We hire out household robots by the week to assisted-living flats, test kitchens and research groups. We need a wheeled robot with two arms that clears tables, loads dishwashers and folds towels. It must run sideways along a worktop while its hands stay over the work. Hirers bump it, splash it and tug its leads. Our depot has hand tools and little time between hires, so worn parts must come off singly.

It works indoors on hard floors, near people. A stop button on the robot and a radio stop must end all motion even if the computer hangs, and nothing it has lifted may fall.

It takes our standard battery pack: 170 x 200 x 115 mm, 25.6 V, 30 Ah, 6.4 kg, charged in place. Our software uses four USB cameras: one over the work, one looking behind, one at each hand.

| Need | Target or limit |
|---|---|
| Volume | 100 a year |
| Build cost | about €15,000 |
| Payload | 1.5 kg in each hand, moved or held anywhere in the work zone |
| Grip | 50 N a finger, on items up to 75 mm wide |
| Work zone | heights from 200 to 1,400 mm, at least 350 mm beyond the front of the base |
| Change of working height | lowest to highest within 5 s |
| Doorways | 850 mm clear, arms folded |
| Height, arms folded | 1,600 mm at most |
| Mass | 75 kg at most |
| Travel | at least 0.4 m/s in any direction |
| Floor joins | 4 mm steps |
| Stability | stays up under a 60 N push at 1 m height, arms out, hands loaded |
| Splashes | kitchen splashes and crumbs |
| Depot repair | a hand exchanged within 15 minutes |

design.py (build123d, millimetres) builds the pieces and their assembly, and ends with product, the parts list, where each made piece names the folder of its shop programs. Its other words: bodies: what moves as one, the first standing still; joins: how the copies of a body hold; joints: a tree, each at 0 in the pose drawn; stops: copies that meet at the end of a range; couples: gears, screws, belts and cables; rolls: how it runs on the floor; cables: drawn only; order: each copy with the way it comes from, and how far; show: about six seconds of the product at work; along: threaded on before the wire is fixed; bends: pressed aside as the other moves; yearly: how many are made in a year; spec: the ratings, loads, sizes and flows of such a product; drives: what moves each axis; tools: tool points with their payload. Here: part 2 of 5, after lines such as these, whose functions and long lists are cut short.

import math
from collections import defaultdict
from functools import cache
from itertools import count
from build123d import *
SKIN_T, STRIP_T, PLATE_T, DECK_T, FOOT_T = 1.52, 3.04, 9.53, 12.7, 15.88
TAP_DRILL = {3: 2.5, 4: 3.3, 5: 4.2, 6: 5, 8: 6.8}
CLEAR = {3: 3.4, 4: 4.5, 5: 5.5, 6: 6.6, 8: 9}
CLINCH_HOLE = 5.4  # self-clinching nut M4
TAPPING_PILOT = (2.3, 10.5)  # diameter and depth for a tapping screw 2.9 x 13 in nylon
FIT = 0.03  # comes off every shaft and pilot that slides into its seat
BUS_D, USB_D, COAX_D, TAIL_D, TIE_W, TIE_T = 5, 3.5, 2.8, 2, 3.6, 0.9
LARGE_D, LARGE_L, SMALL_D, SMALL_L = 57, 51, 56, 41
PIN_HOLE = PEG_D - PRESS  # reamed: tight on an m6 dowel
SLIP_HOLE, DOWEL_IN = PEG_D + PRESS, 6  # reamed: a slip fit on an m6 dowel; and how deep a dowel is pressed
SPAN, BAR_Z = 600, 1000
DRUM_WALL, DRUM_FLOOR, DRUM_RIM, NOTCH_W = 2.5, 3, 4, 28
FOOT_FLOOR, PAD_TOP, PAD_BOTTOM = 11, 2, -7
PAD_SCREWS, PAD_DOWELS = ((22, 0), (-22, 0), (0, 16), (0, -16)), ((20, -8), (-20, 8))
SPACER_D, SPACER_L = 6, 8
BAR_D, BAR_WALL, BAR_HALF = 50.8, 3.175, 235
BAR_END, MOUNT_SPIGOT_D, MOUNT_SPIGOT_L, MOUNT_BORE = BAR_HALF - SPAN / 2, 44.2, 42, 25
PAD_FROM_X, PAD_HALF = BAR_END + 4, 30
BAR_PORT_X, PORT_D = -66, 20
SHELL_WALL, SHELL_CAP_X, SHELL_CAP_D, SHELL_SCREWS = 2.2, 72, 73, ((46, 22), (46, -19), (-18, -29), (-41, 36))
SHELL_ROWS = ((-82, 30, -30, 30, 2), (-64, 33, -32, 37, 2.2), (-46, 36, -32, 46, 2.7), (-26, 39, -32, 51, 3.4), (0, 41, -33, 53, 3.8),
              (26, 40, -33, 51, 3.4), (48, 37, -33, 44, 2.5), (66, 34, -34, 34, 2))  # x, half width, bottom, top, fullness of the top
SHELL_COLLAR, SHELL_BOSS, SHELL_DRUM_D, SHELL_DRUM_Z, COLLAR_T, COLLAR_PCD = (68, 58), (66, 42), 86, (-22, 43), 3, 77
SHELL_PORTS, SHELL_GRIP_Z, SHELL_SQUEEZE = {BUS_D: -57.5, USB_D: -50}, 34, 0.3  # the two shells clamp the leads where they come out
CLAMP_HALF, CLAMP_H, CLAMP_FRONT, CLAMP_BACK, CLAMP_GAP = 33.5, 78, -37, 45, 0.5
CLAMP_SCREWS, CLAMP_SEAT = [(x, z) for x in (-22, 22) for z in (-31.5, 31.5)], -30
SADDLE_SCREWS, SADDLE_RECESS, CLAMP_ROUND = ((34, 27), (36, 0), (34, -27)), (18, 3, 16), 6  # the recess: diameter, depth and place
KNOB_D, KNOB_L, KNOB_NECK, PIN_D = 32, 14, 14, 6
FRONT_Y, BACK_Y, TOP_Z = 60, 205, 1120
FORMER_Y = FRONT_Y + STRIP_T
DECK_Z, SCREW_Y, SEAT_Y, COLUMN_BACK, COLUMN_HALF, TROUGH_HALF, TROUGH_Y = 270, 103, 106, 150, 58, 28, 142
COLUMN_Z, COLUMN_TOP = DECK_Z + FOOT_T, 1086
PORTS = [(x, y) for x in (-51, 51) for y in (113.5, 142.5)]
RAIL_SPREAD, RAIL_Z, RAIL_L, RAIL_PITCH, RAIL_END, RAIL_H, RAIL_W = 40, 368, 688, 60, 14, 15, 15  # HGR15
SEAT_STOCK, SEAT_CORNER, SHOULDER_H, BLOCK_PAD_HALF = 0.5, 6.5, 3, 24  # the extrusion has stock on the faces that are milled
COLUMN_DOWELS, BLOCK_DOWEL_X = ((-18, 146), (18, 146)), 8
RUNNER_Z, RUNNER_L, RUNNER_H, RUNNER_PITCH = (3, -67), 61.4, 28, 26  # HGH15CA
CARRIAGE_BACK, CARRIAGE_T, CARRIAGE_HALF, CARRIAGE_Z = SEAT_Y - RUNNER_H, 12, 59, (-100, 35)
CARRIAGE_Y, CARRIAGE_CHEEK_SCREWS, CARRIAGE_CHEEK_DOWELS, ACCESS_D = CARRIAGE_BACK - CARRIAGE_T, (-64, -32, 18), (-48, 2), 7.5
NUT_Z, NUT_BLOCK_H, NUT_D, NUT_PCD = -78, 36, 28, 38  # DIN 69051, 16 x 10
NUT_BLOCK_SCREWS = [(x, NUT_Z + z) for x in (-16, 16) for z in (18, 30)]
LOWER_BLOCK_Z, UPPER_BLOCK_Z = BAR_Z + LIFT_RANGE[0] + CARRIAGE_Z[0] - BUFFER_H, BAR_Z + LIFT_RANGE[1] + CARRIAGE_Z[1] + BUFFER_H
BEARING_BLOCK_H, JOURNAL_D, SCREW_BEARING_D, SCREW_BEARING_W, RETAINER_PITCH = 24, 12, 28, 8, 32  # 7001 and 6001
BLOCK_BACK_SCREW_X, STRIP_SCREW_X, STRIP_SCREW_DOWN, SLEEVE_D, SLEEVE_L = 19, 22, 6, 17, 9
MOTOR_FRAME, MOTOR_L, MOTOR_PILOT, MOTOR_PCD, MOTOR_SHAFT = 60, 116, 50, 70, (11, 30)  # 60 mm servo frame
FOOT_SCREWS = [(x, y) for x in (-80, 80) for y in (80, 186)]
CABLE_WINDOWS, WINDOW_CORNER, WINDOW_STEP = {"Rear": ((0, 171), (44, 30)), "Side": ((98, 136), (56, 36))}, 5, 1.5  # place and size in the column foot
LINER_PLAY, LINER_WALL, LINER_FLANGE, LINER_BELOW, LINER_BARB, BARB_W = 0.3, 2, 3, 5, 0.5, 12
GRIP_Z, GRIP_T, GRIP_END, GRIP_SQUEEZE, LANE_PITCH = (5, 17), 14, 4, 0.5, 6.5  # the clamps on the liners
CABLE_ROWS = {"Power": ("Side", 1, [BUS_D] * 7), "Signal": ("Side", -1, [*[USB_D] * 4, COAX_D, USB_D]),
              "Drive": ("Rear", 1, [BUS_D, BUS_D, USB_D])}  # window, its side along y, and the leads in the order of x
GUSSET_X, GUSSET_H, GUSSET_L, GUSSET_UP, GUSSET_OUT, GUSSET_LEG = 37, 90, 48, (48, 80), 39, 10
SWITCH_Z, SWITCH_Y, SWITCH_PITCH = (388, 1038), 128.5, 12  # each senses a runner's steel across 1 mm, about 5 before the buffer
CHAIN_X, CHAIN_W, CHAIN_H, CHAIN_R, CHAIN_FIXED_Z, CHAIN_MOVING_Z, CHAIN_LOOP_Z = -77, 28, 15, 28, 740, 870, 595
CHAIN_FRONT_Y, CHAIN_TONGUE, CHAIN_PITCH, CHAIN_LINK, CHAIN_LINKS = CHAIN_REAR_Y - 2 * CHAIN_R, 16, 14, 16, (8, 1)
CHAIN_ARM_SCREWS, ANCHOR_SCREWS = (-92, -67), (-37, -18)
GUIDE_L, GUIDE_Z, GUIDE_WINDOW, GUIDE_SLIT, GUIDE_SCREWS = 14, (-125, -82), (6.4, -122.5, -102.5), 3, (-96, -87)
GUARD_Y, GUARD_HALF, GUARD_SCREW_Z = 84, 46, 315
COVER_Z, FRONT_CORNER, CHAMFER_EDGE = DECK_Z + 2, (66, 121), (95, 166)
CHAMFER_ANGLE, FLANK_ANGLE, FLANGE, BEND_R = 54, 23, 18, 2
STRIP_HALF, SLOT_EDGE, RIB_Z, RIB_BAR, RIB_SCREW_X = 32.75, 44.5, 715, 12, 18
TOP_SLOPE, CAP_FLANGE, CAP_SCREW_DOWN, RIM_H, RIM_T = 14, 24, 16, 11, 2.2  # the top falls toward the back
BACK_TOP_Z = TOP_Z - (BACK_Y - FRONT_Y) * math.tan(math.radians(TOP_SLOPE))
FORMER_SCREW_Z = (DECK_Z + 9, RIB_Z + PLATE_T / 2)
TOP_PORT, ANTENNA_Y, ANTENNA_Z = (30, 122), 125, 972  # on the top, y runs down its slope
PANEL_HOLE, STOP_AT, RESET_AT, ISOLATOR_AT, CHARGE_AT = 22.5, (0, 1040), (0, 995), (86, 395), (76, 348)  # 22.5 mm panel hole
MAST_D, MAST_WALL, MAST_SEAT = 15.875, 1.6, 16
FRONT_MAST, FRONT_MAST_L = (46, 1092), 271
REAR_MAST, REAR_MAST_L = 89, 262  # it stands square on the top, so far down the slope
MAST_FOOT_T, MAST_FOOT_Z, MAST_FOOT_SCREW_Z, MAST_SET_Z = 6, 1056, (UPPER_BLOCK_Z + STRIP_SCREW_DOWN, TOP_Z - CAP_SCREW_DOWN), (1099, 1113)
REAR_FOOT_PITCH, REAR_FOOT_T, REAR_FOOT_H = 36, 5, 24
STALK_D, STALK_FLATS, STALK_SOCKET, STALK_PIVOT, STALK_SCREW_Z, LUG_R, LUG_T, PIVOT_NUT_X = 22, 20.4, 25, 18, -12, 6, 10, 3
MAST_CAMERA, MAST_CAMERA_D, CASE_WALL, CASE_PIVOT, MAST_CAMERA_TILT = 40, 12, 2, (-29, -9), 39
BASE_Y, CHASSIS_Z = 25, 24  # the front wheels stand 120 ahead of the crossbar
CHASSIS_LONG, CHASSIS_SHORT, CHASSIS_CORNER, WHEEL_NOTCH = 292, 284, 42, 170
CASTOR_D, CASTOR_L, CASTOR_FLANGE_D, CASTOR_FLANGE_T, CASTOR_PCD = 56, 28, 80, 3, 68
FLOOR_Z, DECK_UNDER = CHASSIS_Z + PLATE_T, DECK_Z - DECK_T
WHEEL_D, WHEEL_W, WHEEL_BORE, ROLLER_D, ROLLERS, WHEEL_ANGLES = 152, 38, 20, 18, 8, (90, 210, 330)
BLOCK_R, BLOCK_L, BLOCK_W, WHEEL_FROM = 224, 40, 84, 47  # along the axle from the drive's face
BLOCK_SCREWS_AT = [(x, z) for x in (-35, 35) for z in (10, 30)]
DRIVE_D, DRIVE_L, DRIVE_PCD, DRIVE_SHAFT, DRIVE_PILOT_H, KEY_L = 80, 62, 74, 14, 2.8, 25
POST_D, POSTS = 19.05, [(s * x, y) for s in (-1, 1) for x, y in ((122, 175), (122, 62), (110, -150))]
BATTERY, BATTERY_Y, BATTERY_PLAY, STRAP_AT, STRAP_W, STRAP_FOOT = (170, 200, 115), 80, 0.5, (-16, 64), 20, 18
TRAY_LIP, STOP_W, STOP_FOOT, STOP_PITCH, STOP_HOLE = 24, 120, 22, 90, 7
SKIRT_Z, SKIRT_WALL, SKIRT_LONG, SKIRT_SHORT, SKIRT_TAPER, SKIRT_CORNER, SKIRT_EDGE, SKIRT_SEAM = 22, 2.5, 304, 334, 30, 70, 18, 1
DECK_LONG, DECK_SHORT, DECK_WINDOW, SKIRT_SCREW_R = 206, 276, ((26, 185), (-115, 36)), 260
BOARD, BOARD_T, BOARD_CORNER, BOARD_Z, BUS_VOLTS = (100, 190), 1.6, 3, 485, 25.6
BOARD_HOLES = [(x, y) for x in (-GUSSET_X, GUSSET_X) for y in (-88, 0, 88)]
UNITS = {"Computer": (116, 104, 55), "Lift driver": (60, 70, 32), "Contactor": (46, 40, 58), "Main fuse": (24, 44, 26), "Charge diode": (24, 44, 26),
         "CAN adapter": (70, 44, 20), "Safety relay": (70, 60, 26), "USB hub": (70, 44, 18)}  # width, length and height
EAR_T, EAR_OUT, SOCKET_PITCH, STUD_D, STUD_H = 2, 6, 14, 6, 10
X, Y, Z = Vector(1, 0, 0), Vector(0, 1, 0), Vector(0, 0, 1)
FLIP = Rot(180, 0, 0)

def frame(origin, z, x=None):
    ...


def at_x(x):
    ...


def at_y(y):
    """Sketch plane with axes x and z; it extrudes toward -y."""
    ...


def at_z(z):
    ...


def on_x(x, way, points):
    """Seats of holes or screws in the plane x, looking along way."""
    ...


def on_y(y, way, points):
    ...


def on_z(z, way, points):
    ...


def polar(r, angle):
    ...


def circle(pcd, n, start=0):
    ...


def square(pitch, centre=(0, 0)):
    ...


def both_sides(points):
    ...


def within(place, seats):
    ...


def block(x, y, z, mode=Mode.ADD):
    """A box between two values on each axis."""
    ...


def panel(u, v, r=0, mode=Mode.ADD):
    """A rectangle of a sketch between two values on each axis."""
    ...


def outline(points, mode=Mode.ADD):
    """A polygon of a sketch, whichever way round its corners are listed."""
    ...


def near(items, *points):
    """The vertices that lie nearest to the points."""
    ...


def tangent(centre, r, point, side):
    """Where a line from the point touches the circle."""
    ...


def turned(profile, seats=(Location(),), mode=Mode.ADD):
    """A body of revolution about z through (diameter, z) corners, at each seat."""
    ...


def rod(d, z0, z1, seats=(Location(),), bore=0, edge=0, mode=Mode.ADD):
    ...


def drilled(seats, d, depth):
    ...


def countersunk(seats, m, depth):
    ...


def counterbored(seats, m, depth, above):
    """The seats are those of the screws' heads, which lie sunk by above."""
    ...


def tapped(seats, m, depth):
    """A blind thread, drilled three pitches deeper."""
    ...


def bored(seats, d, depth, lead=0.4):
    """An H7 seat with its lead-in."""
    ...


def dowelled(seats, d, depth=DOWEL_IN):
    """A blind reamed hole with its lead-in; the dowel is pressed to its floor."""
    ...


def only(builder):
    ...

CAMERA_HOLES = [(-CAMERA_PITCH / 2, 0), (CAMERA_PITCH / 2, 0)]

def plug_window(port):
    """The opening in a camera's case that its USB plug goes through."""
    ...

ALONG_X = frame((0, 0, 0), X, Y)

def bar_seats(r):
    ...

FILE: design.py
@cache
def make_arm_mount():
    end = BAR_END - MOUNT_SPIGOT_L
    with BuildPart() as p:
        turned([(0, end), (MOUNT_SPIGOT_D - 2, end), (MOUNT_SPIGOT_D, end + 1), (MOUNT_SPIGOT_D, BAR_END), (BAR_D, BAR_END), (BAR_D, PAD_HALF), (0, PAD_HALF)], [ALONG_X])
        drilled(on_x(end, -1, [(0, 0)]), MOUNT_BORE, PAD_FROM_X - end)
        block((PAD_FROM_X, PAD_HALF), (-BAR_D, BAR_D), (PAD_TOP, BAR_D), Mode.SUBTRACT)
        block((-PAD_HALF, PAD_HALF), (-BAR_D, BAR_D), (-BAR_D, PAD_BOTTOM), Mode.SUBTRACT)
        drilled(on_z(PAD_TOP, 1, PAD_SCREWS), CLEAR[5], PAD_TOP - PAD_BOTTOM)
        dowelled(on_z(PAD_TOP, 1, PAD_DOWELS), PIN_HOLE)
        drilled(bar_seats(MOUNT_SPIGOT_D / 2), 5, 11)  # M5
    return only(p)


def shell_body(wall):
    """The half of the mount's fairing on the side of +y; with a wall, the room inside it."""
    sections = []
    for k, (x, half, bottom, top, fullness) in enumerate(SHELL_ROWS):
        x += (3 if k == 0 else -2 if k == len(SHELL_ROWS) - 1 else 0) * bool(wall)
        points = []
        for angle in range(-90, 91, 15):
            power, height = (2 / fullness, top - wall) if angle > 0 else (1, bottom + wall)
            u, v = polar(1, angle)
            points.append(Vector(x, (half - wall) * round(u, 9) ** power, height * abs(v) ** power))
        rim = [Edge.make_spline(points, [Y, -Y], parameters=list(range(len(points))))]
        corners = [points[-1], points[-1] - Y, points[0] - Y, points[0]] if wall else [points[-1], points[0]]
        sections.append(Wire(rim + [Edge.make_line(a, b) for a, b in zip(corners, corners[1:])]))
    return Solid.make_loft(sections)


def shell_drum(wall):
    """The half of the fairing's drum round J1, which is open at the top; with a wall, the room inside it."""
    (low, top), d, boss, floor = SHELL_DRUM_Z, SHELL_DRUM_D - 2 * wall, SHELL_BOSS[0] - 2 * wall, wall - SHELL_BOSS[1]
    with BuildPart(mode=Mode.PRIVATE) as p:
        turned([(0, floor), (boss - 6, floor), (boss, floor + 3), (boss, low + wall - 5), (d, low + wall), (d, top + wall), (0, top + wall)], [Rot(0, 0, -90)])
        split(bisect_by=at_y(-wall), keep=Keep.BOTTOM)
    return only(p)


SHELL_SEATS = on_y(4, 1, SHELL_SCREWS)
COLLAR_HOLES = circle(COLLAR_PCD, 6, 30)
COLLAR_SEATS = on_z(SHELL_DRUM_Z[1] + COLLAR_T, 1, COLLAR_HOLES)


def mount_shell(screw_side):
    end, top, skin, room = SHELL_ROWS[-1][0], SHELL_DRUM_Z[1], shell_body(0), shell_body(SHELL_WALL)
    with BuildPart() as p:
        add(skin)
        add(shell_drum(0))
        add(room, mode=Mode.SUBTRACT)
        add(shell_drum(SHELL_WALL), mode=Mode.SUBTRACT)
        with BuildPart(mode=Mode.PRIVATE) as rim:
            rod(SHELL_DRUM_D - SHELL_WALL, top - TAPPING_PILOT[1] - 1.5, top + 1, [Rot(0, 0, -90)], bore=COLLAR_PCD - 7)
            split(bisect_by=Plane.XZ, keep=Keep.BOTTOM)
        add(rim.part)
        rod(BAR_D + 0.4, -90, -75, [frame((0, 0, 0), X, -Y)], mode=Mode.SUBTRACT)
        rod(58, end - 4, end + 1, [frame((0, 0, 0), X, -Y)], mode=Mode.SUBTRACT)
        with BuildPart(mode=Mode.PRIVATE) as bosses:
            add(shell_body(SHELL_WALL / 2))
            add(shell_drum(SHELL_WALL / 4))
            with BuildSketch(at_y(0)):
                with Locations(*SHELL_SCREWS):
                    Circle(4.5)
            extrude(amount=-45, mode=Mode.INTERSECT)
        add(bosses.part)
        with BuildPart(mode=Mode.PRIVATE) as grip:
            add(shell_body(SHELL_WALL / 2))
            block((SHELL_PORTS[BUS_D] - 5, SHELL_SCREWS[-1][0]), (0, 5), (SHELL_GRIP_Z, SHELL_COLLAR[1]), Mode.INTERSECT)
        add(grip.part)
        rod(SHELL_DRUM_D + 0.6, top, SHELL_COLLAR[1], [Rot(0, 0, -90)], mode=Mode.SUBTRACT)
        for d, x in SHELL_PORTS.items():
            drilled([frame((x, 0, SHELL_COLLAR[1]), Z, -Y)], d - SHELL_SQUEEZE, SHELL_COLLAR[1] - SHELL_GRIP_Z + 1)
        drilled(on_z(top, 1, COLLAR_HOLES[:3]), *TAPPING_PILOT)
        if screw_side:
            counterbored(SHELL_SEATS, 3, 4, 40)
        else:
            drilled(on_y(0, -1, SHELL_SCREWS), *TAPPING_PILOT)
            mirror(about=Plane.XZ, mode=Mode.REPLACE)
    return only(p)


@cache
def make_mount_shell_a():
    return mount_shell(True)


@cache
def make_mount_shell_b():
    return mount_shell(False)


@cache
def make_mount_collar():
    """It closes the drum round the arm's foot, and ties the two shells together."""
    low, shoulder, (d, top), bore = SHELL_DRUM_Z[1], SHELL_DRUM_Z[1] + COLLAR_T, SHELL_COLLAR, LARGE_D + 2 * DRUM_WALL + 0.6
    with BuildPart() as p:
        turned([(bore, low + 0.8), (bore + 1.6, low), (SHELL_DRUM_D, low), (SHELL_DRUM_D, shoulder - 1), (SHELL_DRUM_D - 2, shoulder), (d, shoulder), (d, top - 1), (d - 2, top), (bore, top)])
        drilled(COLLAR_SEATS, CLEAR[3], COLLAR_T)
    return only(p)


@cache
def make_mount_cap():
    end, d = SHELL_ROWS[-1][0], SHELL_CAP_D
    with BuildPart() as p:
        turned([(0, SHELL_CAP_X), (d - 3, SHELL_CAP_X), (d, SHELL_CAP_X - 1.5), (d, end + 2), (d - 4, end + 0.1), (57.6, end + 0.1), (57.6, end - 2.1), (62, end - 2.1),
                (62, end - 4), (53, end - 4), (53, SHELL_CAP_X - 2), (0, SHELL_CAP_X - 2)], [ALONG_X])
    return only(p)


@cache
def make_bar_saddle():
    """It is built into the carriage; the four runner screws behind it go in through it."""
    with BuildPart() as p:
        with BuildSketch(at_x(-CLAMP_HALF)):
            panel((CLAMP_GAP, CLAMP_BACK), (-CLAMP_H / 2, CLAMP_H / 2))
            Circle(BAR_D / 2, mode=Mode.SUBTRACT)
        extrude(amount=2 * CLAMP_HALF)
        tapped(on_y(CLAMP_GAP, -1, CLAMP_SCREWS), 5, 11)
        tapped(on_x(CLAMP_HALF, 1, SADDLE_SCREWS) + on_x(-CLAMP_HALF, -1, SADDLE_SCREWS), 6, 12.5)
        drilled(on_z(CLAMP_H / 2, 1, [(0, SADDLE_RECESS[2])]), *SADDLE_RECESS[:2])
        drilled(on_y(CLAMP_BACK, 1, both_sides(square(RUNNER_PITCH, (RAIL_SPREAD, RUNNER_Z[0]))[:2])), ACCESS_D, CLAMP_BACK)
    return only(p)


@cache
def make_bar_cap():
    with BuildPart() as p:
        with BuildSketch(at_x(-CLAMP_HALF)) as s:
            panel((CLAMP_FRONT, -CLAMP_GAP), (-CLAMP_H / 2, CLAMP_H / 2))
            fillet(s.vertices().group_by(Axis.X)[0], CLAMP_ROUND)
            Circle(BAR_D / 2, mode=Mode.SUBTRACT)
        extrude(amount=2 * CLAMP_HALF)
        counterbored(on_y(CLAMP_SEAT, -1, CLAMP_SCREWS), 5, -CLAMP_SEAT, CLAMP_SEAT - CLAMP_FRONT)
        drilled(on_y(CLAMP_FRONT, -1, [(0, 0)]), 8, 14)  # M8
    return only(p)


KNOB_THREAD, KNOB_RING, KNOB_SLOT, KNOB_RECESS = (-2.5, -10), (23, 15), 3.6, 1.5
KNOB_PROFILE = [(0, -19), (PIN_D - 1.6, -19), (PIN_D - FIT, -18.2), (PIN_D - FIT, -11), (8, KNOB_THREAD[1]), (8, KNOB_THREAD[0]), (6.2, KNOB_THREAD[0]), (6.2, 0),
                (16, 0), (16, KNOB_NECK), (KNOB_D - 2, KNOB_NECK), (KNOB_D, KNOB_NECK + 1), (KNOB_D, KNOB_NECK + KNOB_L - 1.5), (KNOB_D - 3, KNOB_NECK + KNOB_L), (0, KNOB_NECK + KNOB_L)]


@cache
def make_lock_knob():
    with BuildPart() as p:
        turned(KNOB_PROFILE)
        with BuildSketch(at_z(KNOB_NECK + KNOB_L)):
            Circle(KNOB_RING[0] / 2)
            Circle(KNOB_RING[1] / 2, mode=Mode.SUBTRACT)
            Rectangle(sum(KNOB_RING) / 2, KNOB_SLOT)
        extrude(amount=-KNOB_RECESS, mode=Mode.SUBTRACT)
    return only(p)


# ---------------------------------------------------------------- lift

CARRIAGE_CHEEK_X = CLAMP_HALF + PLATE_T / 2
CARRIAGE_CHEEK_SEATS = on_y(CARRIAGE_BACK - 5.5, 1, [(s * CARRIAGE_CHEEK_X, z) for s in (-1, 1) for z in CARRIAGE_CHEEK_SCREWS])
RUNNER_SEATS = on_y(CARRIAGE_Y + 4.5, -1, [point for s in (-1, 1) for z in RUNNER_Z for point in square(RUNNER_PITCH, (s * RAIL_SPREAD, z))])
NUT_BLOCK_SEATS = on_y(CARRIAGE_Y + 5.5, -1, NUT_BLOCK_SCREWS)
NUT_HOLES = [(x, SCREW_Y + y) for x, y in circle(NUT_PCD, 4, 45)]
CHAIN_ARM_HOLES = [(CARRIAGE_BACK - CARRIAGE_T / 2, z) for z in CHAIN_ARM_SCREWS]
GUIDE_HOLES = [(-CARRIAGE_CHEEK_X, z) for z in GUIDE_SCREWS]
CARRIAGE_DOWEL_SEATS = on_y(CARRIAGE_Y, 1, [(0, z) for z in CARRIAGE_CHEEK_DOWELS])


@cache
def make_carriage_plate():
    with BuildPart() as p:
        with BuildSketch(at_y(CARRIAGE_BACK)):
            panel((-CARRIAGE_HALF, CARRIAGE_HALF), CARRIAGE_Z, 3)
            panel((-17, 17), (-34, 20), 8, Mode.SUBTRACT)
        extrude(amount=CARRIAGE_T)
        counterbored(RUNNER_SEATS, 4, CARRIAGE_T - 4.5, 4.5)
        counterbored(NUT_BLOCK_SEATS + CARRIAGE_CHEEK_SEATS, 5, CARRIAGE_T - 5.5, 5.5)
        bored(on_y(CARRIAGE_Y, -1, [(CARRIAGE_CHEEK_X, z) for z in CARRIAGE_CHEEK_DOWELS]), SLIP_HOLE, CARRIAGE_T, 0.3)
        tapped(on_x(-CARRIAGE_HALF, -1, CHAIN_ARM_HOLES), 3, 6)
        tapped(on_y(CARRIAGE_Y, -1, both_sides(GUIDE_HOLES)), 3, 7)
    return only(p)


@cache
def make_cable_guide():
    """It sweeps its slot ahead of the carriage; the right one takes the arms' cables through, which snap in from below with their plugs on."""
    width, low, high = GUIDE_WINDOW
    with BuildPart() as p:
        with BuildSketch(at_y(CARRIAGE_Y)):
            with Locations((-CARRIAGE_CHEEK_X, sum(GUIDE_Z) / 2)):
                RectangleRounded(PLATE_T, GUIDE_Z[1] - GUIDE_Z[0], 2)
            with Locations((-CARRIAGE_CHEEK_X, (low + high) / 2)):
                RectangleRounded(width, high - low, 1.5, mode=Mode.SUBTRACT)
            with Locations((-CARRIAGE_CHEEK_X, GUIDE_Z[0])):
                Rectangle(GUIDE_SLIT, 2 * (low - GUIDE_Z[0] + 1), mode=Mode.SUBTRACT)
        extrude(amount=GUIDE_L)
        drilled(on_y(CARRIAGE_Y - GUIDE_L, -1, GUIDE_HOLES), CLEAR[3], GUIDE_L)
    return only(p)


def carriage_cheek_outline(stock=0):
    """stock is what the laser leaves on the seating edge, to be milled square."""
    top, bottom, nose, heel = CLAMP_H / 2 + 1, -76, -6, CARRIAGE_Z[1] - 3
    with BuildSketch() as s:
        outline([(CARRIAGE_Y, bottom), (CARRIAGE_Y, heel), (CLAMP_BACK - 5, top), (nose, top), (nose, -top), (22, bottom)])
        fillet(near(s.vertices(), (nose, top), (nose, -top), (22, bottom), (CLAMP_BACK - 5, top)), 5)
        Circle(BAR_D / 2 + 1.5, mode=Mode.SUBTRACT)
        if stock:
            panel((CARRIAGE_Y, CARRIAGE_Y + stock), (bottom, heel))
    return s.sketch


@cache
def make_carriage_cheek():
    with BuildPart() as p:
        extrude(at_x(-PLATE_T / 2) * carriage_cheek_outline(), amount=PLATE_T)
        drilled(on_x(PLATE_T / 2, 1, SADDLE_SCREWS), CLEAR[6], PLATE_T)
        tapped(on_y(CARRIAGE_Y, 1, [(0, z) for z in CARRIAGE_CHEEK_SCREWS]), 5, 11)
        dowelled(CARRIAGE_DOWEL_SEATS, PIN_HOLE)
    return only(p)


@cache
def make_nut_block():
    with BuildPart() as p:
        with BuildSketch(at_z(NUT_Z)) as s:
            panel((-22, 22), (CARRIAGE_BACK, SCREW_Y + 24))
            chamfer(s.vertices().group_by(Axis.Y)[-1], 4)
        extrude(amount=NUT_BLOCK_H)
        bored(on_z(NUT_Z, -1, [(0, SCREW_Y)]), NUT_D, NUT_BLOCK_H, 0.5)
        tapped(on_z(NUT_Z, -1, NUT_HOLES), 5, 11.5)
        tapped(on_y(CARRIAGE_BACK, -1, NUT_BLOCK_SCREWS), 5, 11)
    return only(p)


RETAINER_HOLES = square(RETAINER_PITCH)
BLOCK_BACK_HOLES = [(s * BLOCK_BACK_SCREW_X, -BEARING_BLOCK_H / 2) for s in (-1, 1)]
BLOCK_DOWELS = both_sides([(BLOCK_DOWEL_X, -BEARING_BLOCK_H / 2)])
BLOCK_FRONT_HOLES = [(s * STRIP_SCREW_X, -STRIP_SCREW_DOWN) for s in (-1, 1)]
BEARING_BLOCKS = Pos(0, SCREW_Y, LOWER_BLOCK_Z), Pos(0, SCREW_Y, UPPER_BLOCK_Z) * Rot(0, 180, 0)


@cache
def make_bearing_block():
    with BuildPart() as p:
        with BuildSketch(at_z(-BEARING_BLOCK_H)) as s:
            panel((0.5 - TROUGH_HALF, TROUGH_HALF - 0.5), (FORMER_Y - SCREW_Y, TROUGH_Y - SCREW_Y))
            chamfer(s.vertices(), 1.5)
        extrude(amount=BEARING_BLOCK_H)
        bored(on_z(0, 1, [(0, 0)]), SCREW_BEARING_D, 2 * SCREW_BEARING_W, 0.5)
        drilled(on_z(0, 1, [(0, 0)]), SCREW_BEARING_D - 4, BEARING_BLOCK_H)
        tapped(on_z(0, 1, RETAINER_HOLES), 4, 8.5)
        tapped(on_y(TROUGH_Y - SCREW_Y, 1, BLOCK_BACK_HOLES), 6, 13.5)
        dowelled(on_y(TROUGH_Y - SCREW_Y, 1, BLOCK_DOWELS), PIN_HOLE)
        tapped(on_y(FORMER_Y - SCREW_Y, -1, BLOCK_FRONT_HOLES), 4, 9)
    return only(p)


@cache
def make_bearing_retainer():
    with BuildPart() as p:
        with BuildSketch():
            RectangleRounded(RETAINER_PITCH + 13, RETAINER_PITCH + 13, 6)
            Circle(SCREW_BEARING_D / 2 - 2, mode=Mode.SUBTRACT)
        extrude(amount=STRIP_T)
        drilled(on_z(STRIP_T, 1, RETAINER_HOLES), CLEAR[4], STRIP_T)
    return only(p)


@cache
def make_bearing_sleeve():
    with BuildPart() as p:
        rod(SLEEVE_D, 0, SLEEVE_L, bore=JOURNAL_D + 0.1, edge=0.3)
    return only(p)


RAW_Y, SHOULDER_X = SEAT_Y - SEAT_STOCK, RAIL_SPREAD + RAIL_W / 2
RAIL_SEAT = (RAIL_Z - SEAT_CORNER - 0.5, RAIL_Z + RAIL_L + SEAT_CORNER + 0.5)
SCREW_LIFT = 20  # the ball screw comes down so far into its coupling, along the lower seat
BLOCK_SEATS_Z = [(LOWER_BLOCK_Z - BEARING_BLOCK_H - SEAT_CORNER, LOWER_BLOCK_Z + SCREW_LIFT + SEAT_CORNER), (UPPER_BLOCK_Z - SEAT_CORNER, UPPER_BLOCK_Z + BEARING_BLOCK_H + SEAT_CORNER)]
BLOCK_SEAT_HALF = TROUGH_HALF - 1.5
BLOCK_DOWEL_SEATS = [seat for place in BEARING_BLOCKS for seat in within(place, on_y(COLUMN_BACK - SCREW_Y, 1, BLOCK_DOWELS))]


def column_outline():
    """As extruded: a shoulder outside each rail, and a pad for the bearing blocks in the trough."""
    top, edge, relief = SEAT_Y - SHOULDER_H, SHOULDER_X - SEAT_STOCK, TROUGH_Y + 1.5
    half = [(COLUMN_HALF, COLUMN_BACK), (COLUMN_HALF, top), (edge, top), (edge, RAW_Y), (TROUGH_HALF, RAW_Y), (TROUGH_HALF, relief), (BLOCK_PAD_HALF, relief),
            (BLOCK_PAD_HALF, TROUGH_Y - SEAT_STOCK)]
    with BuildSketch() as s:
        outline(half + [(-x, y) for x, y in half[::-1]])
        for way in (-1, 1):
            outline([(way * x, y) for x, y in ((32, 113), (44, 113), (44, 121), (54, 121), (54, 136), (44, 136), (44, 145), (32, 145))], Mode.SUBTRACT)
        fillet(s.vertices(), 0.8)
        with Locations(*PORTS):
            Circle(TAP_DRILL[8] / 2, mode=Mode.SUBTRACT)
    return s.sketch


RAIL_HOLES = [RAIL_END + k * RAIL_PITCH for k in range(12)]
BOARD_AT = frame((0, COLUMN_BACK + SPACER_L, BOARD_Z), Y, -X)
UNIT_AT = {"Computer": [Pos(0, -42, DECK_UNDER) * FLIP], "Lift driver": [Pos(-150, 112, FLOOR_Z)], "Contactor": [Pos(170, y, FLOOR_Z) for y in (108, 38)],
           "Main fuse": [Pos(128, 118, FLOOR_Z)], "Charge diode": [Pos(124, 12, FLOOR_Z)],
           **{name: [frame((0, COLUMN_BACK, z), Y, -X)] for name, z in (("CAN adapter", 640), ("Safety relay", 860), ("USB hub", 950))}}
ON_CHASSIS, ON_COLUMN = list(UNITS)[1:5], list(UNITS)[5:]
PORT_THREAD = 22
ANCHOR_HOLES = [(x, CHAIN_FIXED_Z + CHAIN_TONGUE / 2) for x in ANCHOR_SCREWS]
GUARD_HOLES = [(s * RAIL_SPREAD, GUARD_SCREW_Z) for s in (-1, 1)]
RIB_HOLES = [(s * RIB_SCREW_X, RIB_Z + PLATE_T / 2) for s in (-1, 1)]


def unit_seats(name, z):
    return [seat for place in UNIT_AT[name] for seat in within(place, on_z(z, 1, [(0, s * (UNITS[name][1] / 2 + EAR_OUT)) for s in (-1, 1)]))]


def column_holes():
    """Cross holes of the column: seats, screw size, whether tapped, and the wall that they pass."""
    web, back, front, side = COLUMN_BACK - TROUGH_Y + SEAT_STOCK, 5, 7 + SEAT_STOCK, 4
    return [(on_y(RAW_Y, -1, [(s * RAIL_SPREAD, RAIL_Z + z) for s in (-1, 1) for z in RAIL_HOLES] + GUARD_HOLES), 4, True, front),
            ([seat for place in BEARING_BLOCKS for seat in within(place, on_y(COLUMN_BACK - SCREW_Y, 1, BLOCK_BACK_HOLES))], 6, False, web),
            (on_y(COLUMN_BACK, 1, [(s * GUSSET_X, COLUMN_Z + z) for s in (-1, 1) for z in GUSSET_UP]), 5, True, back),
            (on_y(COLUMN_BACK, 1, RIB_HOLES + ANCHOR_HOLES[1:]) + [seat for name in ON_COLUMN for seat in unit_seats(name, 0)], 4, True, web),
            (on_y(COLUMN_BACK, 1, ANCHOR_HOLES[:1]), 4, True, back),
            (within(BOARD_AT, on_z(-SPACER_L, 1, BOARD_HOLES)), 3, True, back),
            (on_x(COLUMN_HALF, 1, [(SWITCH_Y, z + s * SWITCH_PITCH / 2) for z in SWITCH_Z for s in (-1, 1)]), 3, True, side)]

@cache
def make_column():
    with BuildPart() as p:
        extrude(at_z(COLUMN_Z) * column_outline(), amount=COLUMN_TOP - COLUMN_Z)
        with BuildSketch(at_y(SEAT_Y)):  # the seats of rails and bearing blocks are milled in one set-up
            panel((-SHOULDER_X, SHOULDER_X), RAIL_SEAT, SEAT_CORNER)
        extrude(amount=SHOULDER_H, mode=Mode.SUBTRACT)
        with BuildSketch(at_y(TROUGH_Y)):
            for span in BLOCK_SEATS_Z:
                panel((-BLOCK_SEAT_HALF, BLOCK_SEAT_HALF), span, SEAT_CORNER)
        extrude(amount=SEAT_STOCK, mode=Mode.SUBTRACT)
        drilled(BLOCK_DOWEL_SEATS, SLIP_HOLE, COLUMN_BACK - TROUGH_Y)
        dowelled(on_z(COLUMN_Z, -1, COLUMN_DOWELS), PIN_HOLE)
        drilled(on_z(COLUMN_Z, -1, PORTS), 8, PORT_THREAD)  # M8
        for seats, m, threaded, wall in column_holes():
            drilled(seats, m if threaded else CLEAR[m], wall)
    return only(p)


def gusset_outline():
    with BuildSketch() as s:
        slant = ((GUSSET_L - 18, GUSSET_LEG), (GUSSET_L - 18, 16), (GUSSET_LEG, GUSSET_UP[0] - 8))
        outline([(0, 0), (GUSSET_L, 0), (GUSSET_L, GUSSET_LEG), *slant, (GUSSET_LEG, GUSSET_H), (0, GUSSET_H)])
        fillet(near(s.vertices(), slant[0], slant[2]), 3)
    return s.sketch


GUSSET_SEATS = on_y(GUSSET_LEG, 1, [(0, z) for z in GUSSET_UP]) + on_z(GUSSET_LEG, 1, [(0, GUSSET_OUT)])


@cache
def make_gusset():
    with BuildPart() as p:
        extrude(at_x(-DECK_T / 2) * gusset_outline(), amount=DECK_T)
        drilled(GUSSET_SEATS, CLEAR[5], GUSSET_LEG)
    return only(p)


def cover_corners(z):
    """The outside of a side cover at height z: the front flange's edge, three bends and the rear flange's edge."""
    down = (TOP_Z - z) / (TOP_Z - COVER_Z)
    corner, edge = (top + (bottom - top) * down for top, bottom in (FRONT_CORNER, CHAMFER_EDGE))
    y, back = FRONT_Y + (edge - corner) * math.tan(math.radians(CHAMFER_ANGLE)), BACK_Y - SKIN_T
    rear = edge - (back - y) * math.tan(math.radians(FLANK_ANGLE))
    return [(corner - FLANGE, FRONT_Y), (corner, FRONT_Y), (edge, y), (rear, back), (rear - FLANGE, back)]


def cover_holes(k):
    """x and z of the screws in the front (0) or rear (-1) flange of a side cover."""
    return [(cover_corners(z)[k][0] + FLANGE / 2 - 1.5, z) for z in (*FORMER_SCREW_Z, (TOP_Z, BACK_TOP_Z)[k] - CAP_SCREW_DOWN)]


def tower_outline(z, inset):
    """The column's skin at height z, drawn in by inset."""
    corners = cover_corners(z)[1:4]
    with BuildSketch() as s:
        outline(corners + [(-x, y) for x, y in corners[::-1]])
        offset(amount=-inset, kind=Kind.INTERSECTION)
    return s.sketch


def former_outline(top):
    """The plates that carry the covers bear on the flanges, and keep clear of the flanks."""
    with BuildSketch() as s:
        add(tower_outline(top, SKIN_T))
        panel((-200, 200), (FORMER_Y, BACK_Y), mode=Mode.INTERSECT)
        with Locations((0.6, 0)):
            add(tower_outline(top, SKIN_T), mode=Mode.INTERSECT)
        with Locations((-0.6, 0)):
            add(tower_outline(top, SKIN_T), mode=Mode.INTERSECT)
        fillet(s.vertices(), 3)
    return s.sketch


def former_seats(k):
    return on_y(FORMER_Y, -1, both_sides(cover_holes(0)[k:k + 1])) + on_y(BACK_Y - 2 * SKIN_T, 1, both_sides(cover_holes(-1)[k:k + 1]))


MOTOR_HOLES = circle(MOTOR_PCD, 4, 45)
PORT_SEATS = on_z(DECK_Z + 8.5, -1, PORTS)
LINER_AT = {window: Pos(*place, COLUMN_Z) for window, (place, _) in CABLE_WINDOWS.items()}


def cable_windows(grow=0):
    for place, (width, depth) in CABLE_WINDOWS.values():
        with Locations(place):
            RectangleRounded(width + 2 * grow, depth + 2 * grow, WINDOW_CORNER + grow, mode=Mode.SUBTRACT)


def column_foot_outline():
    with BuildSketch() as s:
        add(former_outline(COLUMN_Z))
        cable_windows()
    return s.sketch


@cache
def make_column_foot():
    with BuildPart() as p:
        extrude(at_z(DECK_Z) * column_foot_outline(), amount=FOOT_T)
        bored(on_z(DECK_Z, -1, [(0, SCREW_Y)]), MOTOR_PILOT, FOOT_T, 0.5)
        tapped(within(Pos(0, SCREW_Y), on_z(DECK_Z, -1, MOTOR_HOLES)), 4, 9.5)
        counterbored(PORT_SEATS, 8, FOOT_T - 8.5, 8.5)
        drilled(on_z(COLUMN_Z, 1, COLUMN_DOWELS), SLIP_HOLE, FOOT_T)
        drilled(on_z(COLUMN_Z, 1, FOOT_SCREWS), CLEAR[8], FOOT_T)
        tapped(on_z(COLUMN_Z, 1, both_sides([(GUSSET_X, COLUMN_BACK + GUSSET_OUT)])), 5, 11.5)
        tapped(former_seats(0), 4, 8.5)
    return only(p)


def row_face(row):
    """In its window: the y of the liner's wall on which a row of leads lies."""
    window, side, _ = CABLE_ROWS[row]
    return side * (CABLE_WINDOWS[window][1][1] / 2 - LINER_PLAY - LINER_WALL)


def row_lanes(row):
    _, side, leads = CABLE_ROWS[row]
    return [((k - (len(leads) - 1) / 2) * LANE_PITCH, row_face(row) - side * d / 2) for k, d in enumerate(leads)]


def row_screws(row):
    return both_sides([(row_lanes(row)[-1][0] + LANE_PITCH, sum(GRIP_Z) / 2)])


def row_seats(row):
    side = CABLE_ROWS[row][1]
    return on_y(row_face(row) + side * (LINER_WALL + LINER_FLANGE), side, row_screws(row))


def window_liner(window):
    """It lines column foot and deck, snaps in under the foot, and has a tongue for each row of leads; z = 0 is the top of the foot."""
    (width, depth), length, catch = CABLE_WINDOWS[window][1], FOOT_T + DECK_T + LINER_BELOW, -FOOT_T - 0.2

    def opening(inset, mode=Mode.ADD):
        RectangleRounded(width - 2 * inset, depth - 2 * inset, WINDOW_CORNER - inset, mode=mode)

    with BuildPart() as p:
        with BuildSketch(at_z(-length)):
            opening(LINER_PLAY)
            opening(LINER_PLAY + LINER_WALL, Mode.SUBTRACT)
        extrude(amount=length)
        fillet(p.edges().group_by(Axis.Z)[0], 0.4 * LINER_WALL)
        with BuildSketch():
            Rectangle(width + 2 * (LINER_FLANGE - LINER_PLAY), depth + 2 * (LINER_FLANGE - LINER_PLAY))
            opening(LINER_PLAY + LINER_WALL, Mode.SUBTRACT)
        extrude(amount=LINER_FLANGE)
        with BuildSketch(at_x(0)):
            for side in (-1, 1):
                wall, tip = side * (depth / 2 - LINER_PLAY), side * (depth / 2 + LINER_BARB)
                outline([(wall, catch), (tip, catch), (tip, catch - 1), (wall, catch - 5)])
        extrude(amount=BARB_W / 2, both=True)
        for row, (name, side, _) in CABLE_ROWS.items():
            if name == window:
                with BuildSketch(at_x(0)) as s:
                    panel((row_face(row), row_face(row) + side * (LINER_WALL + LINER_FLANGE)), (LINER_FLANGE, GRIP_Z[1] + 2))
                    fillet(s.vertices().group_by(Axis.Y)[-1], 2)
                extrude(amount=row_screws(row)[1][0] + GRIP_END, both=True)
                drilled(row_seats(row), CLEAR[3], LINER_WALL + LINER_FLANGE)
    return only(p)


@cache
def make_side_liner():
    return window_liner("Side")


@cache
def make_rear_liner():
    return window_liner("Rear")


def lead_clamp(row):
    """Its grooves are shallower than the leads, which it squeezes against the liner's tongue."""
    (_, side, leads), face, half = CABLE_ROWS[row], row_face(row), row_screws(row)[1][0] + GRIP_END
    with BuildPart() as p:
        with BuildSketch(at_z(GRIP_Z[0])):
            panel((-half, half), (face, face - side * GRIP_T), 1)
            for (x, _), d in zip(row_lanes(row), leads):
                with Locations((x, face)):
                    SlotOverall(2 * (d - GRIP_SQUEEZE), d, rotation=90, mode=Mode.SUBTRACT)
        extrude(amount=GRIP_Z[1] - GRIP_Z[0])
        drilled(on_y(face, side, row_screws(row)), TAPPING_PILOT[0], GRIP_T)
    return only(p)


@cache
def make_power_clamp():
    return lead_clamp("Power")


@cache
def make_signal_clamp():
    return lead_clamp("Signal")


@cache
def make_drive_clamp():
    return lead_clamp("Drive")


def rib_outline():
    half = [(74, FRONT_Y), (74, 76), (94, 92), (94, 171), (60, 171), (60, COLUMN_BACK)]
    with BuildSketch() as s:
        add(former_outline(RIB_Z + PLATE_T))
        outline(half + [(-x, y) for x, y in half[::-1]], Mode.SUBTRACT)
        panel((-46, 46), (COLUMN_BACK + RIB_BAR, BACK_Y + 10), 5, Mode.SUBTRACT)
        fillet(near(s.vertices(), *both_sides(half[2:5])), 5)
    return s.sketch


@cache
def make_cover_rib():
    with BuildPart() as p:
        extrude(at_z(RIB_Z) * rib_outline(), amount=PLATE_T)
        drilled(on_y(COLUMN_BACK + RIB_BAR, 1, RIB_HOLES), CLEAR[4], RIB_BAR)
        tapped(former_seats(1), 4, 8.5)
    return only(p)


def flank(y, z):
    """A seat on the outside of the left cover's flank, with x pointing up the column."""
    def point(height):
        _, _, (x0, y0), (x1, y1), _ = cover_corners(height)
        return Vector(x0 + (x1 - x0) * (y - y0) / (y1 - y0), y, height)
    up, back = point(z + 1) - point(z), Vector(*polar(1, 90 + FLANK_ANGLE))
    return frame(point(z), back.cross(up), up)


def bent_section(corners, thickness):
    """The section of a sheet bent through corners on its outside, with the metal on their left."""
    points = [Vector(*c) for c in corners]
    normals = [Z.cross(b - a).normalized() for a, b in zip(points, points[1:])]
    mitres = [normals[0], *((m + n) / (1 + m.dot(n)) for m, n in zip(normals, normals[1:])), normals[-1]]
    inside = [point + mitre * thickness for point, mitre in zip(points, mitres)]
    radius = max(BEND_R, thickness)
    with BuildSketch() as s:
        outline([(v.X, v.Y) for v in points + inside[::-1]])
        for k in range(1, len(points) - 1):
            convex, concave = (points[k], inside[k])[::1 if normals[k - 1].cross(normals[k]).Z > 0 else -1]
            fillet(near(s.vertices(), convex), radius + thickness)
            fillet(near(s.vertices(), concave), radius)
    return s.sketch


ROOF_AT = Pos(0, FRONT_Y, TOP_Z) * Rot(-TOP_SLOPE, 0, 0)
REAR_FOOT_HOLES = both_sides([(REAR_FOOT_PITCH / 2, 0)])
MAST_FOOT_HOLES = [both_sides([(STRIP_SCREW_X, z)]) for z in MAST_FOOT_SCREW_Z]
CAP_SEATS = within(ROOF_AT * Pos(0, REAR_MAST), on_z(0, 1, REAR_FOOT_HOLES)) + former_seats(2) + on_y(FORMER_Y, -1, MAST_FOOT_HOLES[1])


def roof_z(y):
    return TOP_Z - (y - FRONT_Y) * math.tan(math.radians(TOP_SLOPE))


@cache
def make_top_cap():
    front, back, gap, run = FORMER_Y, BACK_Y - 2 * SKIN_T, SKIN_T + 1, math.cos(math.radians(TOP_SLOPE))
    section = [(back, BACK_TOP_Z - CAP_FLANGE), (back, roof_z(back)), (front, roof_z(front)), (front, TOP_Z - CAP_FLANGE)]
    _, (corner, _), (edge, waist), _, _ = cover_corners(roof_z(cover_corners(TOP_Z)[2][1]))
    rear = cover_corners(BACK_TOP_Z)[3][0]
    half = [(corner - gap, -20), (corner - gap, 12), (edge - gap, (waist - FRONT_Y) / run), (rear - gap, (back - FRONT_Y) / run - 6), (rear - gap, 200)]
    with BuildPart() as p:
        extrude(at_x(-edge) * bent_section(section, STRIP_T), amount=2 * edge)
        with BuildSketch(Plane(ROOF_AT)) as s:
            outline(half + [(-x, y) for x, y in half[::-1]])
            fillet(near(s.vertices(), *both_sides(half[2:3])), 5)
        extrude(amount=2 * CAP_FLANGE, both=True, mode=Mode.INTERSECT)
        drilled(within(ROOF_AT, on_z(0, 1, [TOP_PORT])), PORT_D, STRIP_T)
        drilled(CAP_SEATS, CLINCH_HOLE, STRIP_T)
    return only(p)


COVER_TOP = [(FORMER_Y, TOP_Z), (BACK_Y - 2 * STRIP_T, BACK_TOP_Z + 1)]  # the upper edge of a side cover, seen from the side


def side_cover(left):
    with BuildPart() as p:
        loft([at_z(z) * bent_section(cover_corners(z), SKIN_T) for z in (COVER_Z, TOP_Z)], ruled=True)
        with BuildSketch(at_x(0)):
            outline([*COVER_TOP, (BACK_Y, BACK_TOP_Z + 1), (BACK_Y, TOP_Z)])
        extrude(amount=CHAMFER_EDGE[1], mode=Mode.SUBTRACT)
        drilled(on_y(FRONT_Y - 1, -1, cover_holes(0)) + on_y(BACK_Y, 1, cover_holes(-1)), CLEAR[4], 4)
        if left:
            drilled([flank(ANTENNA_Y, ANTENNA_Z) * Pos(0, 0, 1)], 6.6, 4)
        else:
            mirror(about=Plane.YZ, mode=Mode.REPLACE)
    return only(p)


@cache
def make_left_cover():
    return side_cover(True)


@cache
def make_right_cover():
    return side_cover(False)


def tower_top(inset, down, up):
    """The column's skin as a solid, drawn in by inset, from so far under the covers' upper edge to so far over it."""
    edge = [(FRONT_Y - 2 * RIM_T, TOP_Z), *COVER_TOP]
    with BuildPart(mode=Mode.PRIVATE) as p:
        for z in (BACK_TOP_Z - 2 * RIM_H, TOP_Z + RIM_H):
            with BuildSketch(at_z(z)) as s:
                add(tower_outline(z, inset))
                fillet(s.vertices(), BEND_R + SKIN_T - inset)
        loft(ruled=True)
        with BuildSketch(at_x(cover_corners(TOP_Z)[0][0])):
            outline([(y, z + up) for y, z in edge] + [(y, z - down) for y, z in edge[::-1]])
        extrude(amount=CHAMFER_EDGE[0], mode=Mode.INTERSECT)
    return only(p)


def cover_rim(left):
    """It lies over the cut upper edge of a side cover."""
    with BuildPart() as p:
        add(tower_top(-RIM_T, RIM_H - RIM_T, RIM_T))
        add(tower_top(0, RIM_H, 0), mode=Mode.SUBTRACT)
        add(tower_top(SKIN_T, RIM_H, 2 * RIM_T), mode=Mode.SUBTRACT)
        if not left:
            mirror(about=Plane.YZ, mode=Mode.REPLACE)
    return only(p)


@cache
def make_left_cover_rim():
    return cover_rim(True)


@cache
def make_right_cover_rim():
    return cover_rim(False)


def holes(points, d):
    with Locations(*points):
        Circle(d / 2, mode=Mode.SUBTRACT)


@cache
def make_front_filler():
    with BuildPart() as p:
        with BuildSketch(at_y(SKIN_T / 2)):
            outline([(SLOT_EDGE, COVER_Z), (cover_corners(COVER_Z)[1][0] - 2, COVER_Z), (cover_corners(TOP_Z)[1][0] - 2, TOP_Z), (SLOT_EDGE, TOP_Z)])
            holes(cover_holes(0), CLEAR[4])
        extrude(amount=SKIN_T)
    return only(p)


STRIP_LOW_HOLES = both_sides([(STRIP_SCREW_X, LOWER_BLOCK_Z - STRIP_SCREW_DOWN)])


@cache
def make_front_strip():
    with BuildPart() as p:
        with BuildSketch(at_y(FORMER_Y)):
            panel((-STRIP_HALF, STRIP_HALF), (COVER_Z, TOP_Z), 2)
            holes(STRIP_LOW_HOLES + MAST_FOOT_HOLES[0] + MAST_FOOT_HOLES[1], CLEAR[4])
        extrude(amount=STRIP_T)
    return only(p)


@cache
def make_rear_panel():
    with BuildPart() as p:
        with BuildSketch(at_y(BACK_Y)) as s:
            edge = [(cover_corners(z)[3][0] - 2, z) for z in (COVER_Z, BACK_TOP_Z + 1)]
            outline(edge + [(-x, z) for x, z in edge[::-1]])
            fillet(s.vertices(), 2)
            holes(both_sides(cover_holes(-1)), CLEAR[4])
            holes([STOP_AT, RESET_AT, ISOLATOR_AT, CHARGE_AT], PANEL_HOLE)
            with Locations((0, 340), (0, 920)), GridLocations(0, 10, 1, 6):
                SlotOverall(60, 4, mode=Mode.SUBTRACT)  # vents
        extrude(amount=SKIN_T)
    return only(p)


@cache
def make_coupling_guard():
    half = [(GUARD_HALF, RAW_Y), (TROUGH_HALF, RAW_Y), (TROUGH_HALF, GUARD_Y)]
    with BuildPart() as p:
        extrude(at_z(COLUMN_Z + 1) * bent_section(half + [(-x, y) for x, y in half[::-1]], SKIN_T), amount=LOWER_BLOCK_Z - BEARING_BLOCK_H - COLUMN_Z - 2)
        drilled(on_y(RAW_Y, 1, GUARD_HOLES), CLEAR[4], SKIN_T)
    return only(p)


def chain_holes(z):
    return [(CHAIN_X + s * CHAIN_PITCH / 2, z + CHAIN_TONGUE / 2) for s in (-1, 1)]


@cache
def make_chain_anchor():
    with BuildPart() as p:
        with BuildSketch(at_y(COLUMN_BACK + STRIP_T)):
            panel((CHAIN_X - CHAIN_W / 2, ANCHOR_SCREWS[1] + 8), (CHAIN_FIXED_Z - 2, CHAIN_FIXED_Z + CHAIN_TONGUE + 2), 3)
            holes(ANCHOR_HOLES, CLEAR[4])
            holes(chain_holes(CHAIN_FIXED_Z), 3)  # M3
        extrude(amount=STRIP_T)
    return only(p)


CHAIN_ARM_Y, CHAIN_ARM_Z = CHAIN_FRONT_Y + CHAIN_H / 2, (CHAIN_MOVING_Z - BAR_Z - 2, CHAIN_ARM_SCREWS[0] - 6, CHAIN_ARM_SCREWS[1] + 6)
CHAIN_ARM_CORNERS = [(CHAIN_X - CHAIN_W / 2, CHAIN_ARM_Y + STRIP_T), (-CARRIAGE_HALF, CHAIN_ARM_Y + STRIP_T), (-CARRIAGE_HALF, CARRIAGE_Y)]


@cache
def make_chain_arm():
    low, waist, top = CHAIN_ARM_Z
    with BuildPart() as p:
        extrude(at_z(low) * bent_section(CHAIN_ARM_CORNERS[::-1], STRIP_T), amount=top - low)
        block((-CARRIAGE_HALF - 2 * STRIP_T - 1, 0), (CARRIAGE_Y, COLUMN_BACK), (low, waist), Mode.SUBTRACT)
        drilled(on_x(-CARRIAGE_HALF, 1, CHAIN_ARM_HOLES), CLEAR[3], STRIP_T)
        drilled(on_y(CHAIN_ARM_Y, -1, chain_holes(CHAIN_MOVING_Z - BAR_Z)), 3, STRIP_T)  # M3
    return only(p)


# ---------------------------------------------------------------- masts

MASTS = {"Front": (Pos(0, *FRONT_MAST), FRONT_MAST_L), "Rear": (ROOF_AT * Pos(0, REAR_MAST) * Rot(0, 0, 180), REAR_MAST_L)}


def mast(length):
    with BuildPart() as p:
        rod(MAST_D, 0, length, bore=MAST_D - 2 * MAST_WALL)
        drilled(on_x(-MAST_D / 2, -1, [(0, length + STALK_SCREW_Z)]), CLEAR[3], MAST_D)
    return only(p)


@cache
def make_front_mast():
    return mast(FRONT_MAST_L)


@cache
def make_rear_mast():
    return mast(REAR_MAST_L)


MAST_BOSS = 12


@cache
def make_front_mast_foot():
    face = FRONT_Y - MAST_FOOT_T
    with BuildPart() as p:
        with BuildSketch(at_y(FRONT_Y)):
            panel((1 - STRIP_HALF, STRIP_HALF - 1), (MAST_FOOT_Z, TOP_Z), 4)
        extrude(amount=MAST_FOOT_T)
        with BuildSketch(at_y(face)):
            panel((-MAST_BOSS, MAST_BOSS), (FRONT_MAST[1] - 7, TOP_Z), 3)
        extrude(amount=face - FRONT_MAST[0] + MAST_BOSS + 1)
        drilled(on_z(TOP_Z, 1, [(0, FRONT_MAST[0])]), MAST_SEAT, TOP_Z - FRONT_MAST[1])
        drilled(on_y(face, -1, MAST_FOOT_HOLES[0] + MAST_FOOT_HOLES[1]), CLEAR[4], MAST_FOOT_T)
        drilled(on_y(FRONT_MAST[0] - MAST_BOSS - 1, -1, [(0, z) for z in MAST_SET_Z]), 4, 8)  # M4
    return only(p)


REAR_SET_Z = 14


@cache
def make_rear_mast_foot():
    with BuildPart() as p:
        with BuildSketch():
            RectangleRounded(REAR_FOOT_PITCH + 12, 2 * MAST_BOSS + 2, 5)
        extrude(amount=REAR_FOOT_T)
        with BuildSketch():
            RectangleRounded(2 * MAST_BOSS + 2, 2 * MAST_BOSS + 2, 5)
        extrude(amount=REAR_FOOT_H)
        bored(on_z(REAR_FOOT_H, 1, [(0, 0)]), MAST_SEAT, REAR_FOOT_H, 0.5)
        drilled(on_z(REAR_FOOT_T, 1, REAR_FOOT_HOLES), CLEAR[4], REAR_FOOT_T)
        drilled(on_y(-MAST_BOSS - 1, -1, [(0, REAR_SET_Z)]), 4, 8)  # M4
    return only(p)


@cache
def make_camera_stalk():
    """z = 0 is the top of the mast."""
    with BuildPart() as p:
        turned([(0, 0), (MAST_D + 0.3, 0), (MAST_D + 0.3, 0.6 - STALK_SOCKET), (MAST_D + 1.5, -STALK_SOCKET), (STALK_D, -STALK_SOCKET), (STALK_D, 6), (STALK_D - 4, 9), (0, 9)])
        with BuildSketch(at_x(-LUG_T)):
            outline([(-STALK_D / 2, 4), (STALK_D / 2, 4), *(tangent((0, STALK_PIVOT), LUG_R, (way * STALK_D / 2, 4), way) for way in (1, -1))])
            with Locations((0, STALK_PIVOT)):
                Circle(LUG_R)
            holes([(0, STALK_PIVOT)], CLEAR[4])
        extrude(amount=LUG_T)
        rod(STALK_D, -STALK_SOCKET, STALK_PIVOT + 2 * LUG_R, mode=Mode.INTERSECT)
        for way in (-1, 1):
            counterbored(on_x(way * STALK_FLATS / 2, way, [(0, STALK_SCREW_Z)]), 3, STALK_FLATS / 2, 1)
    return only(p)


MAST_PORT = frame((0, -8, -MAST_CAMERA_D), -Z, -Y)
MAST_CAMERA_SEATS = on_z(-MAST_CAMERA_D - CASE_WALL - 0.5, -1, CAMERA_HOLES)


@cache
def make_camera_case():
    """z = 0 is the camera's face, y is up in its view."""
    outer, back = MAST_CAMERA + 0.6 + 2 * CASE_WALL, MAST_CAMERA_D + CASE_WALL + 0.5
    with BuildPart() as p:
        with BuildSketch(at_z(-back)):
            RectangleRounded(outer, outer, 5)
        extrude(amount=back - 3)
        with BuildSketch(at_x(0)):
            panel((CASE_PIVOT[0], 2 - outer / 2), (CASE_PIVOT[1] - LUG_R + 0.5, CASE_PIVOT[1] + LUG_R - 0.5))
            with Locations(CASE_PIVOT):
                Circle(LUG_R - 0.5)
            holes([CASE_PIVOT], CLEAR[4])
        extrude(amount=LUG_T)
        with BuildSketch(at_x(LUG_T)):
            with Locations(CASE_PIVOT):
                RegularPolygon(3.6, 6, major_radius=False)  # ISO 10511 M4
        extrude(amount=PIVOT_NUT_X - LUG_T, mode=Mode.SUBTRACT)
        with BuildSketch(at_z(-MAST_CAMERA_D)):
            RectangleRounded(MAST_CAMERA + 0.6, MAST_CAMERA + 0.6, 3)
        extrude(amount=MAST_CAMERA_D, mode=Mode.SUBTRACT)
        drilled(MAST_CAMERA_SEATS, CLEAR[3], CASE_WALL + 0.5)
        plug_window(MAST_PORT)
    return only(p)


# ---------------------------------------------------------------- base

WHEELS = [Pos(0, BASE_Y, WHEEL_D / 2) * Rot(0, 0, angle) * frame((BLOCK_R, 0, 0), X, Y) for angle in WHEEL_ANGLES]  # z runs out along the axle, y up
BLOCK_BOTTOM = FLOOR_Z - WHEEL_D / 2
DRIVE_HOLES = circle(DRIVE_PCD, 4, 45)
DRIVE_SEATS = on_z(10, 1, DRIVE_HOLES)
BLOCK_SEATS = [seat for wheel in WHEELS for seat in within(wheel, on_y(BLOCK_BOTTOM - PLATE_T, -1, BLOCK_SCREWS_AT))]
STRAP_X = BATTERY[0] / 2 + BATTERY_PLAY
STRAP_HOLES = both_sides([(STRAP_X + SKIN_T + STRAP_FOOT / 2 + 1, 0)])
STOP_HOLES = both_sides([(STOP_PITCH / 2, -BATTERY[1] / 2 - STOP_FOOT / 2 - 1.5)])
TRAY_HOLES = [(x, y) for x, _ in STRAP_HOLES for y in STRAP_AT] + STOP_HOLES
SKIRT_HOLES = [(x, BASE_Y + y) for angle in WHEEL_ANGLES for way in (-14, 14) for x, y in [polar(SKIRT_SCREW_R, angle + way)]]
CASTOR_OUT = CHASSIS_LONG - CHASSIS_CORNER  # each castor stands at the centre of a corner's round
CASTOR_ASIDE = (CHASSIS_SHORT - CHASSIS_CORNER - polar(CASTOR_OUT, 60)[0]) / math.sin(math.radians(60))
CASTORS = [Pos(0, BASE_Y, CHASSIS_Z) * Rot(0, 0, angle + 60) * Pos(CASTOR_OUT, way * CASTOR_ASIDE) * Rot(0, 0, 90 + way * 30) for angle in WHEEL_ANGLES for way in (-1, 1)]
CASTOR_HOLES = circle(CASTOR_PCD, 2)


def castor_seats(z):
    return [seat for castor in CASTORS for seat in within(castor, on_z(z, -1, CASTOR_HOLES))]


def base_outline(long, short, r):
    """A triangle with cut corners: its long sides lie between the wheels, its short ones outside them."""
    with BuildSketch() as s:
        with Locations((0, BASE_Y)):
            RegularPolygon(long, 3, major_radius=False, rotation=90)
            RegularPolygon(short, 3, major_radius=False, rotation=-90, mode=Mode.INTERSECT)
        fillet(s.vertices(), r)
    return s.sketch


def chassis_holes():
    """Seats, screw size, and whether tapped."""
    return [(BLOCK_SEATS, 6, False), (on_z(CHASSIS_Z, -1, POSTS), 8, False), (within(Pos(0, BATTERY_Y), on_z(FLOOR_Z, 1, TRAY_HOLES)), 5, True),
            ([seat for name in ON_CHASSIS for seat in unit_seats(name, 0)] + castor_seats(0), 4, True)]


def chassis_outline():
    with BuildSketch() as s:
        add(base_outline(CHASSIS_LONG, CHASSIS_SHORT, CHASSIS_CORNER))
        with Locations(*[Pos(0, BASE_Y) * Rot(0, 0, angle) for angle in WHEEL_ANGLES]):
            panel((BLOCK_R + BLOCK_L, SKIRT_SHORT), (-WHEEL_NOTCH / 2, WHEEL_NOTCH / 2), 8, Mode.SUBTRACT)
    return s.sketch


@cache
def make_chassis():
    with BuildPart() as p:
        extrude(at_z(CHASSIS_Z) * chassis_outline(), amount=PLATE_T)
        drilled([castor * FLIP for castor in CASTORS], CASTOR_D + 0.5, PLATE_T)
        for seats, m, threaded in chassis_holes():
            drilled(seats, m if threaded else CLEAR[m], PLATE_T)
    return only(p)


def deck_outline():
    with BuildSketch() as s:
        add(base_outline(DECK_LONG, DECK_SHORT, 40))
        with Locations((0, SCREW_Y)):
            RectangleRounded(MOTOR_FRAME + 8, MOTOR_FRAME + 8, 6, mode=Mode.SUBTRACT)
        cable_windows(WINDOW_STEP)
        for way in (-1, 1):
            panel([way * x for x in DECK_WINDOW[0]], DECK_WINDOW[1], 30, Mode.SUBTRACT)
    return s.sketch


@cache
def make_deck():
    with BuildPart() as p:
        extrude(at_z(DECK_UNDER) * deck_outline(), amount=DECK_T)
        countersunk(on_z(DECK_Z, 1, POSTS), 8, DECK_T)
        drilled(on_z(DECK_Z, 1, FOOT_SCREWS), 8, DECK_T)  # M8
        drilled(on_z(DECK_Z, 1, SKIRT_HOLES) + unit_seats("Computer", 0), 4, DECK_T)  # M4
    return only(p)


POST_L, POST_THREAD = DECK_UNDER - FLOOR_Z, 19


@cache
def make_deck_post():
    with BuildPart() as p:
        rod(POST_D, 0, POST_L, edge=0.5)
        tapped(on_z(0, -1, [(0, 0)]) + on_z(POST_L, 1, [(0, 0)]), 8, POST_THREAD)
    return only(p)


def skirt_body(wall, bottom=SKIRT_Z):
    """The base cover as a solid, or with a wall the room under it."""
    top = DECK_Z + SKIRT_WALL
    with BuildPart() as p:
        sections = []
        for z in (bottom, top - wall):
            inset = wall + SKIRT_TAPER * (z - SKIRT_Z) / (top - SKIRT_Z)
            sections.append(at_z(z) * base_outline(SKIRT_LONG - inset, SKIRT_SHORT - inset, SKIRT_CORNER - inset))
        loft(sections, ruled=True)
        fillet(p.edges().group_by(Axis.Z)[-1], SKIRT_EDGE - wall)
    return only(p)


def skirt_opening():
    with BuildSketch() as s:
        add(tower_outline(DECK_Z, -2.5))
        fillet(s.vertices(), 5)
    return s.sketch
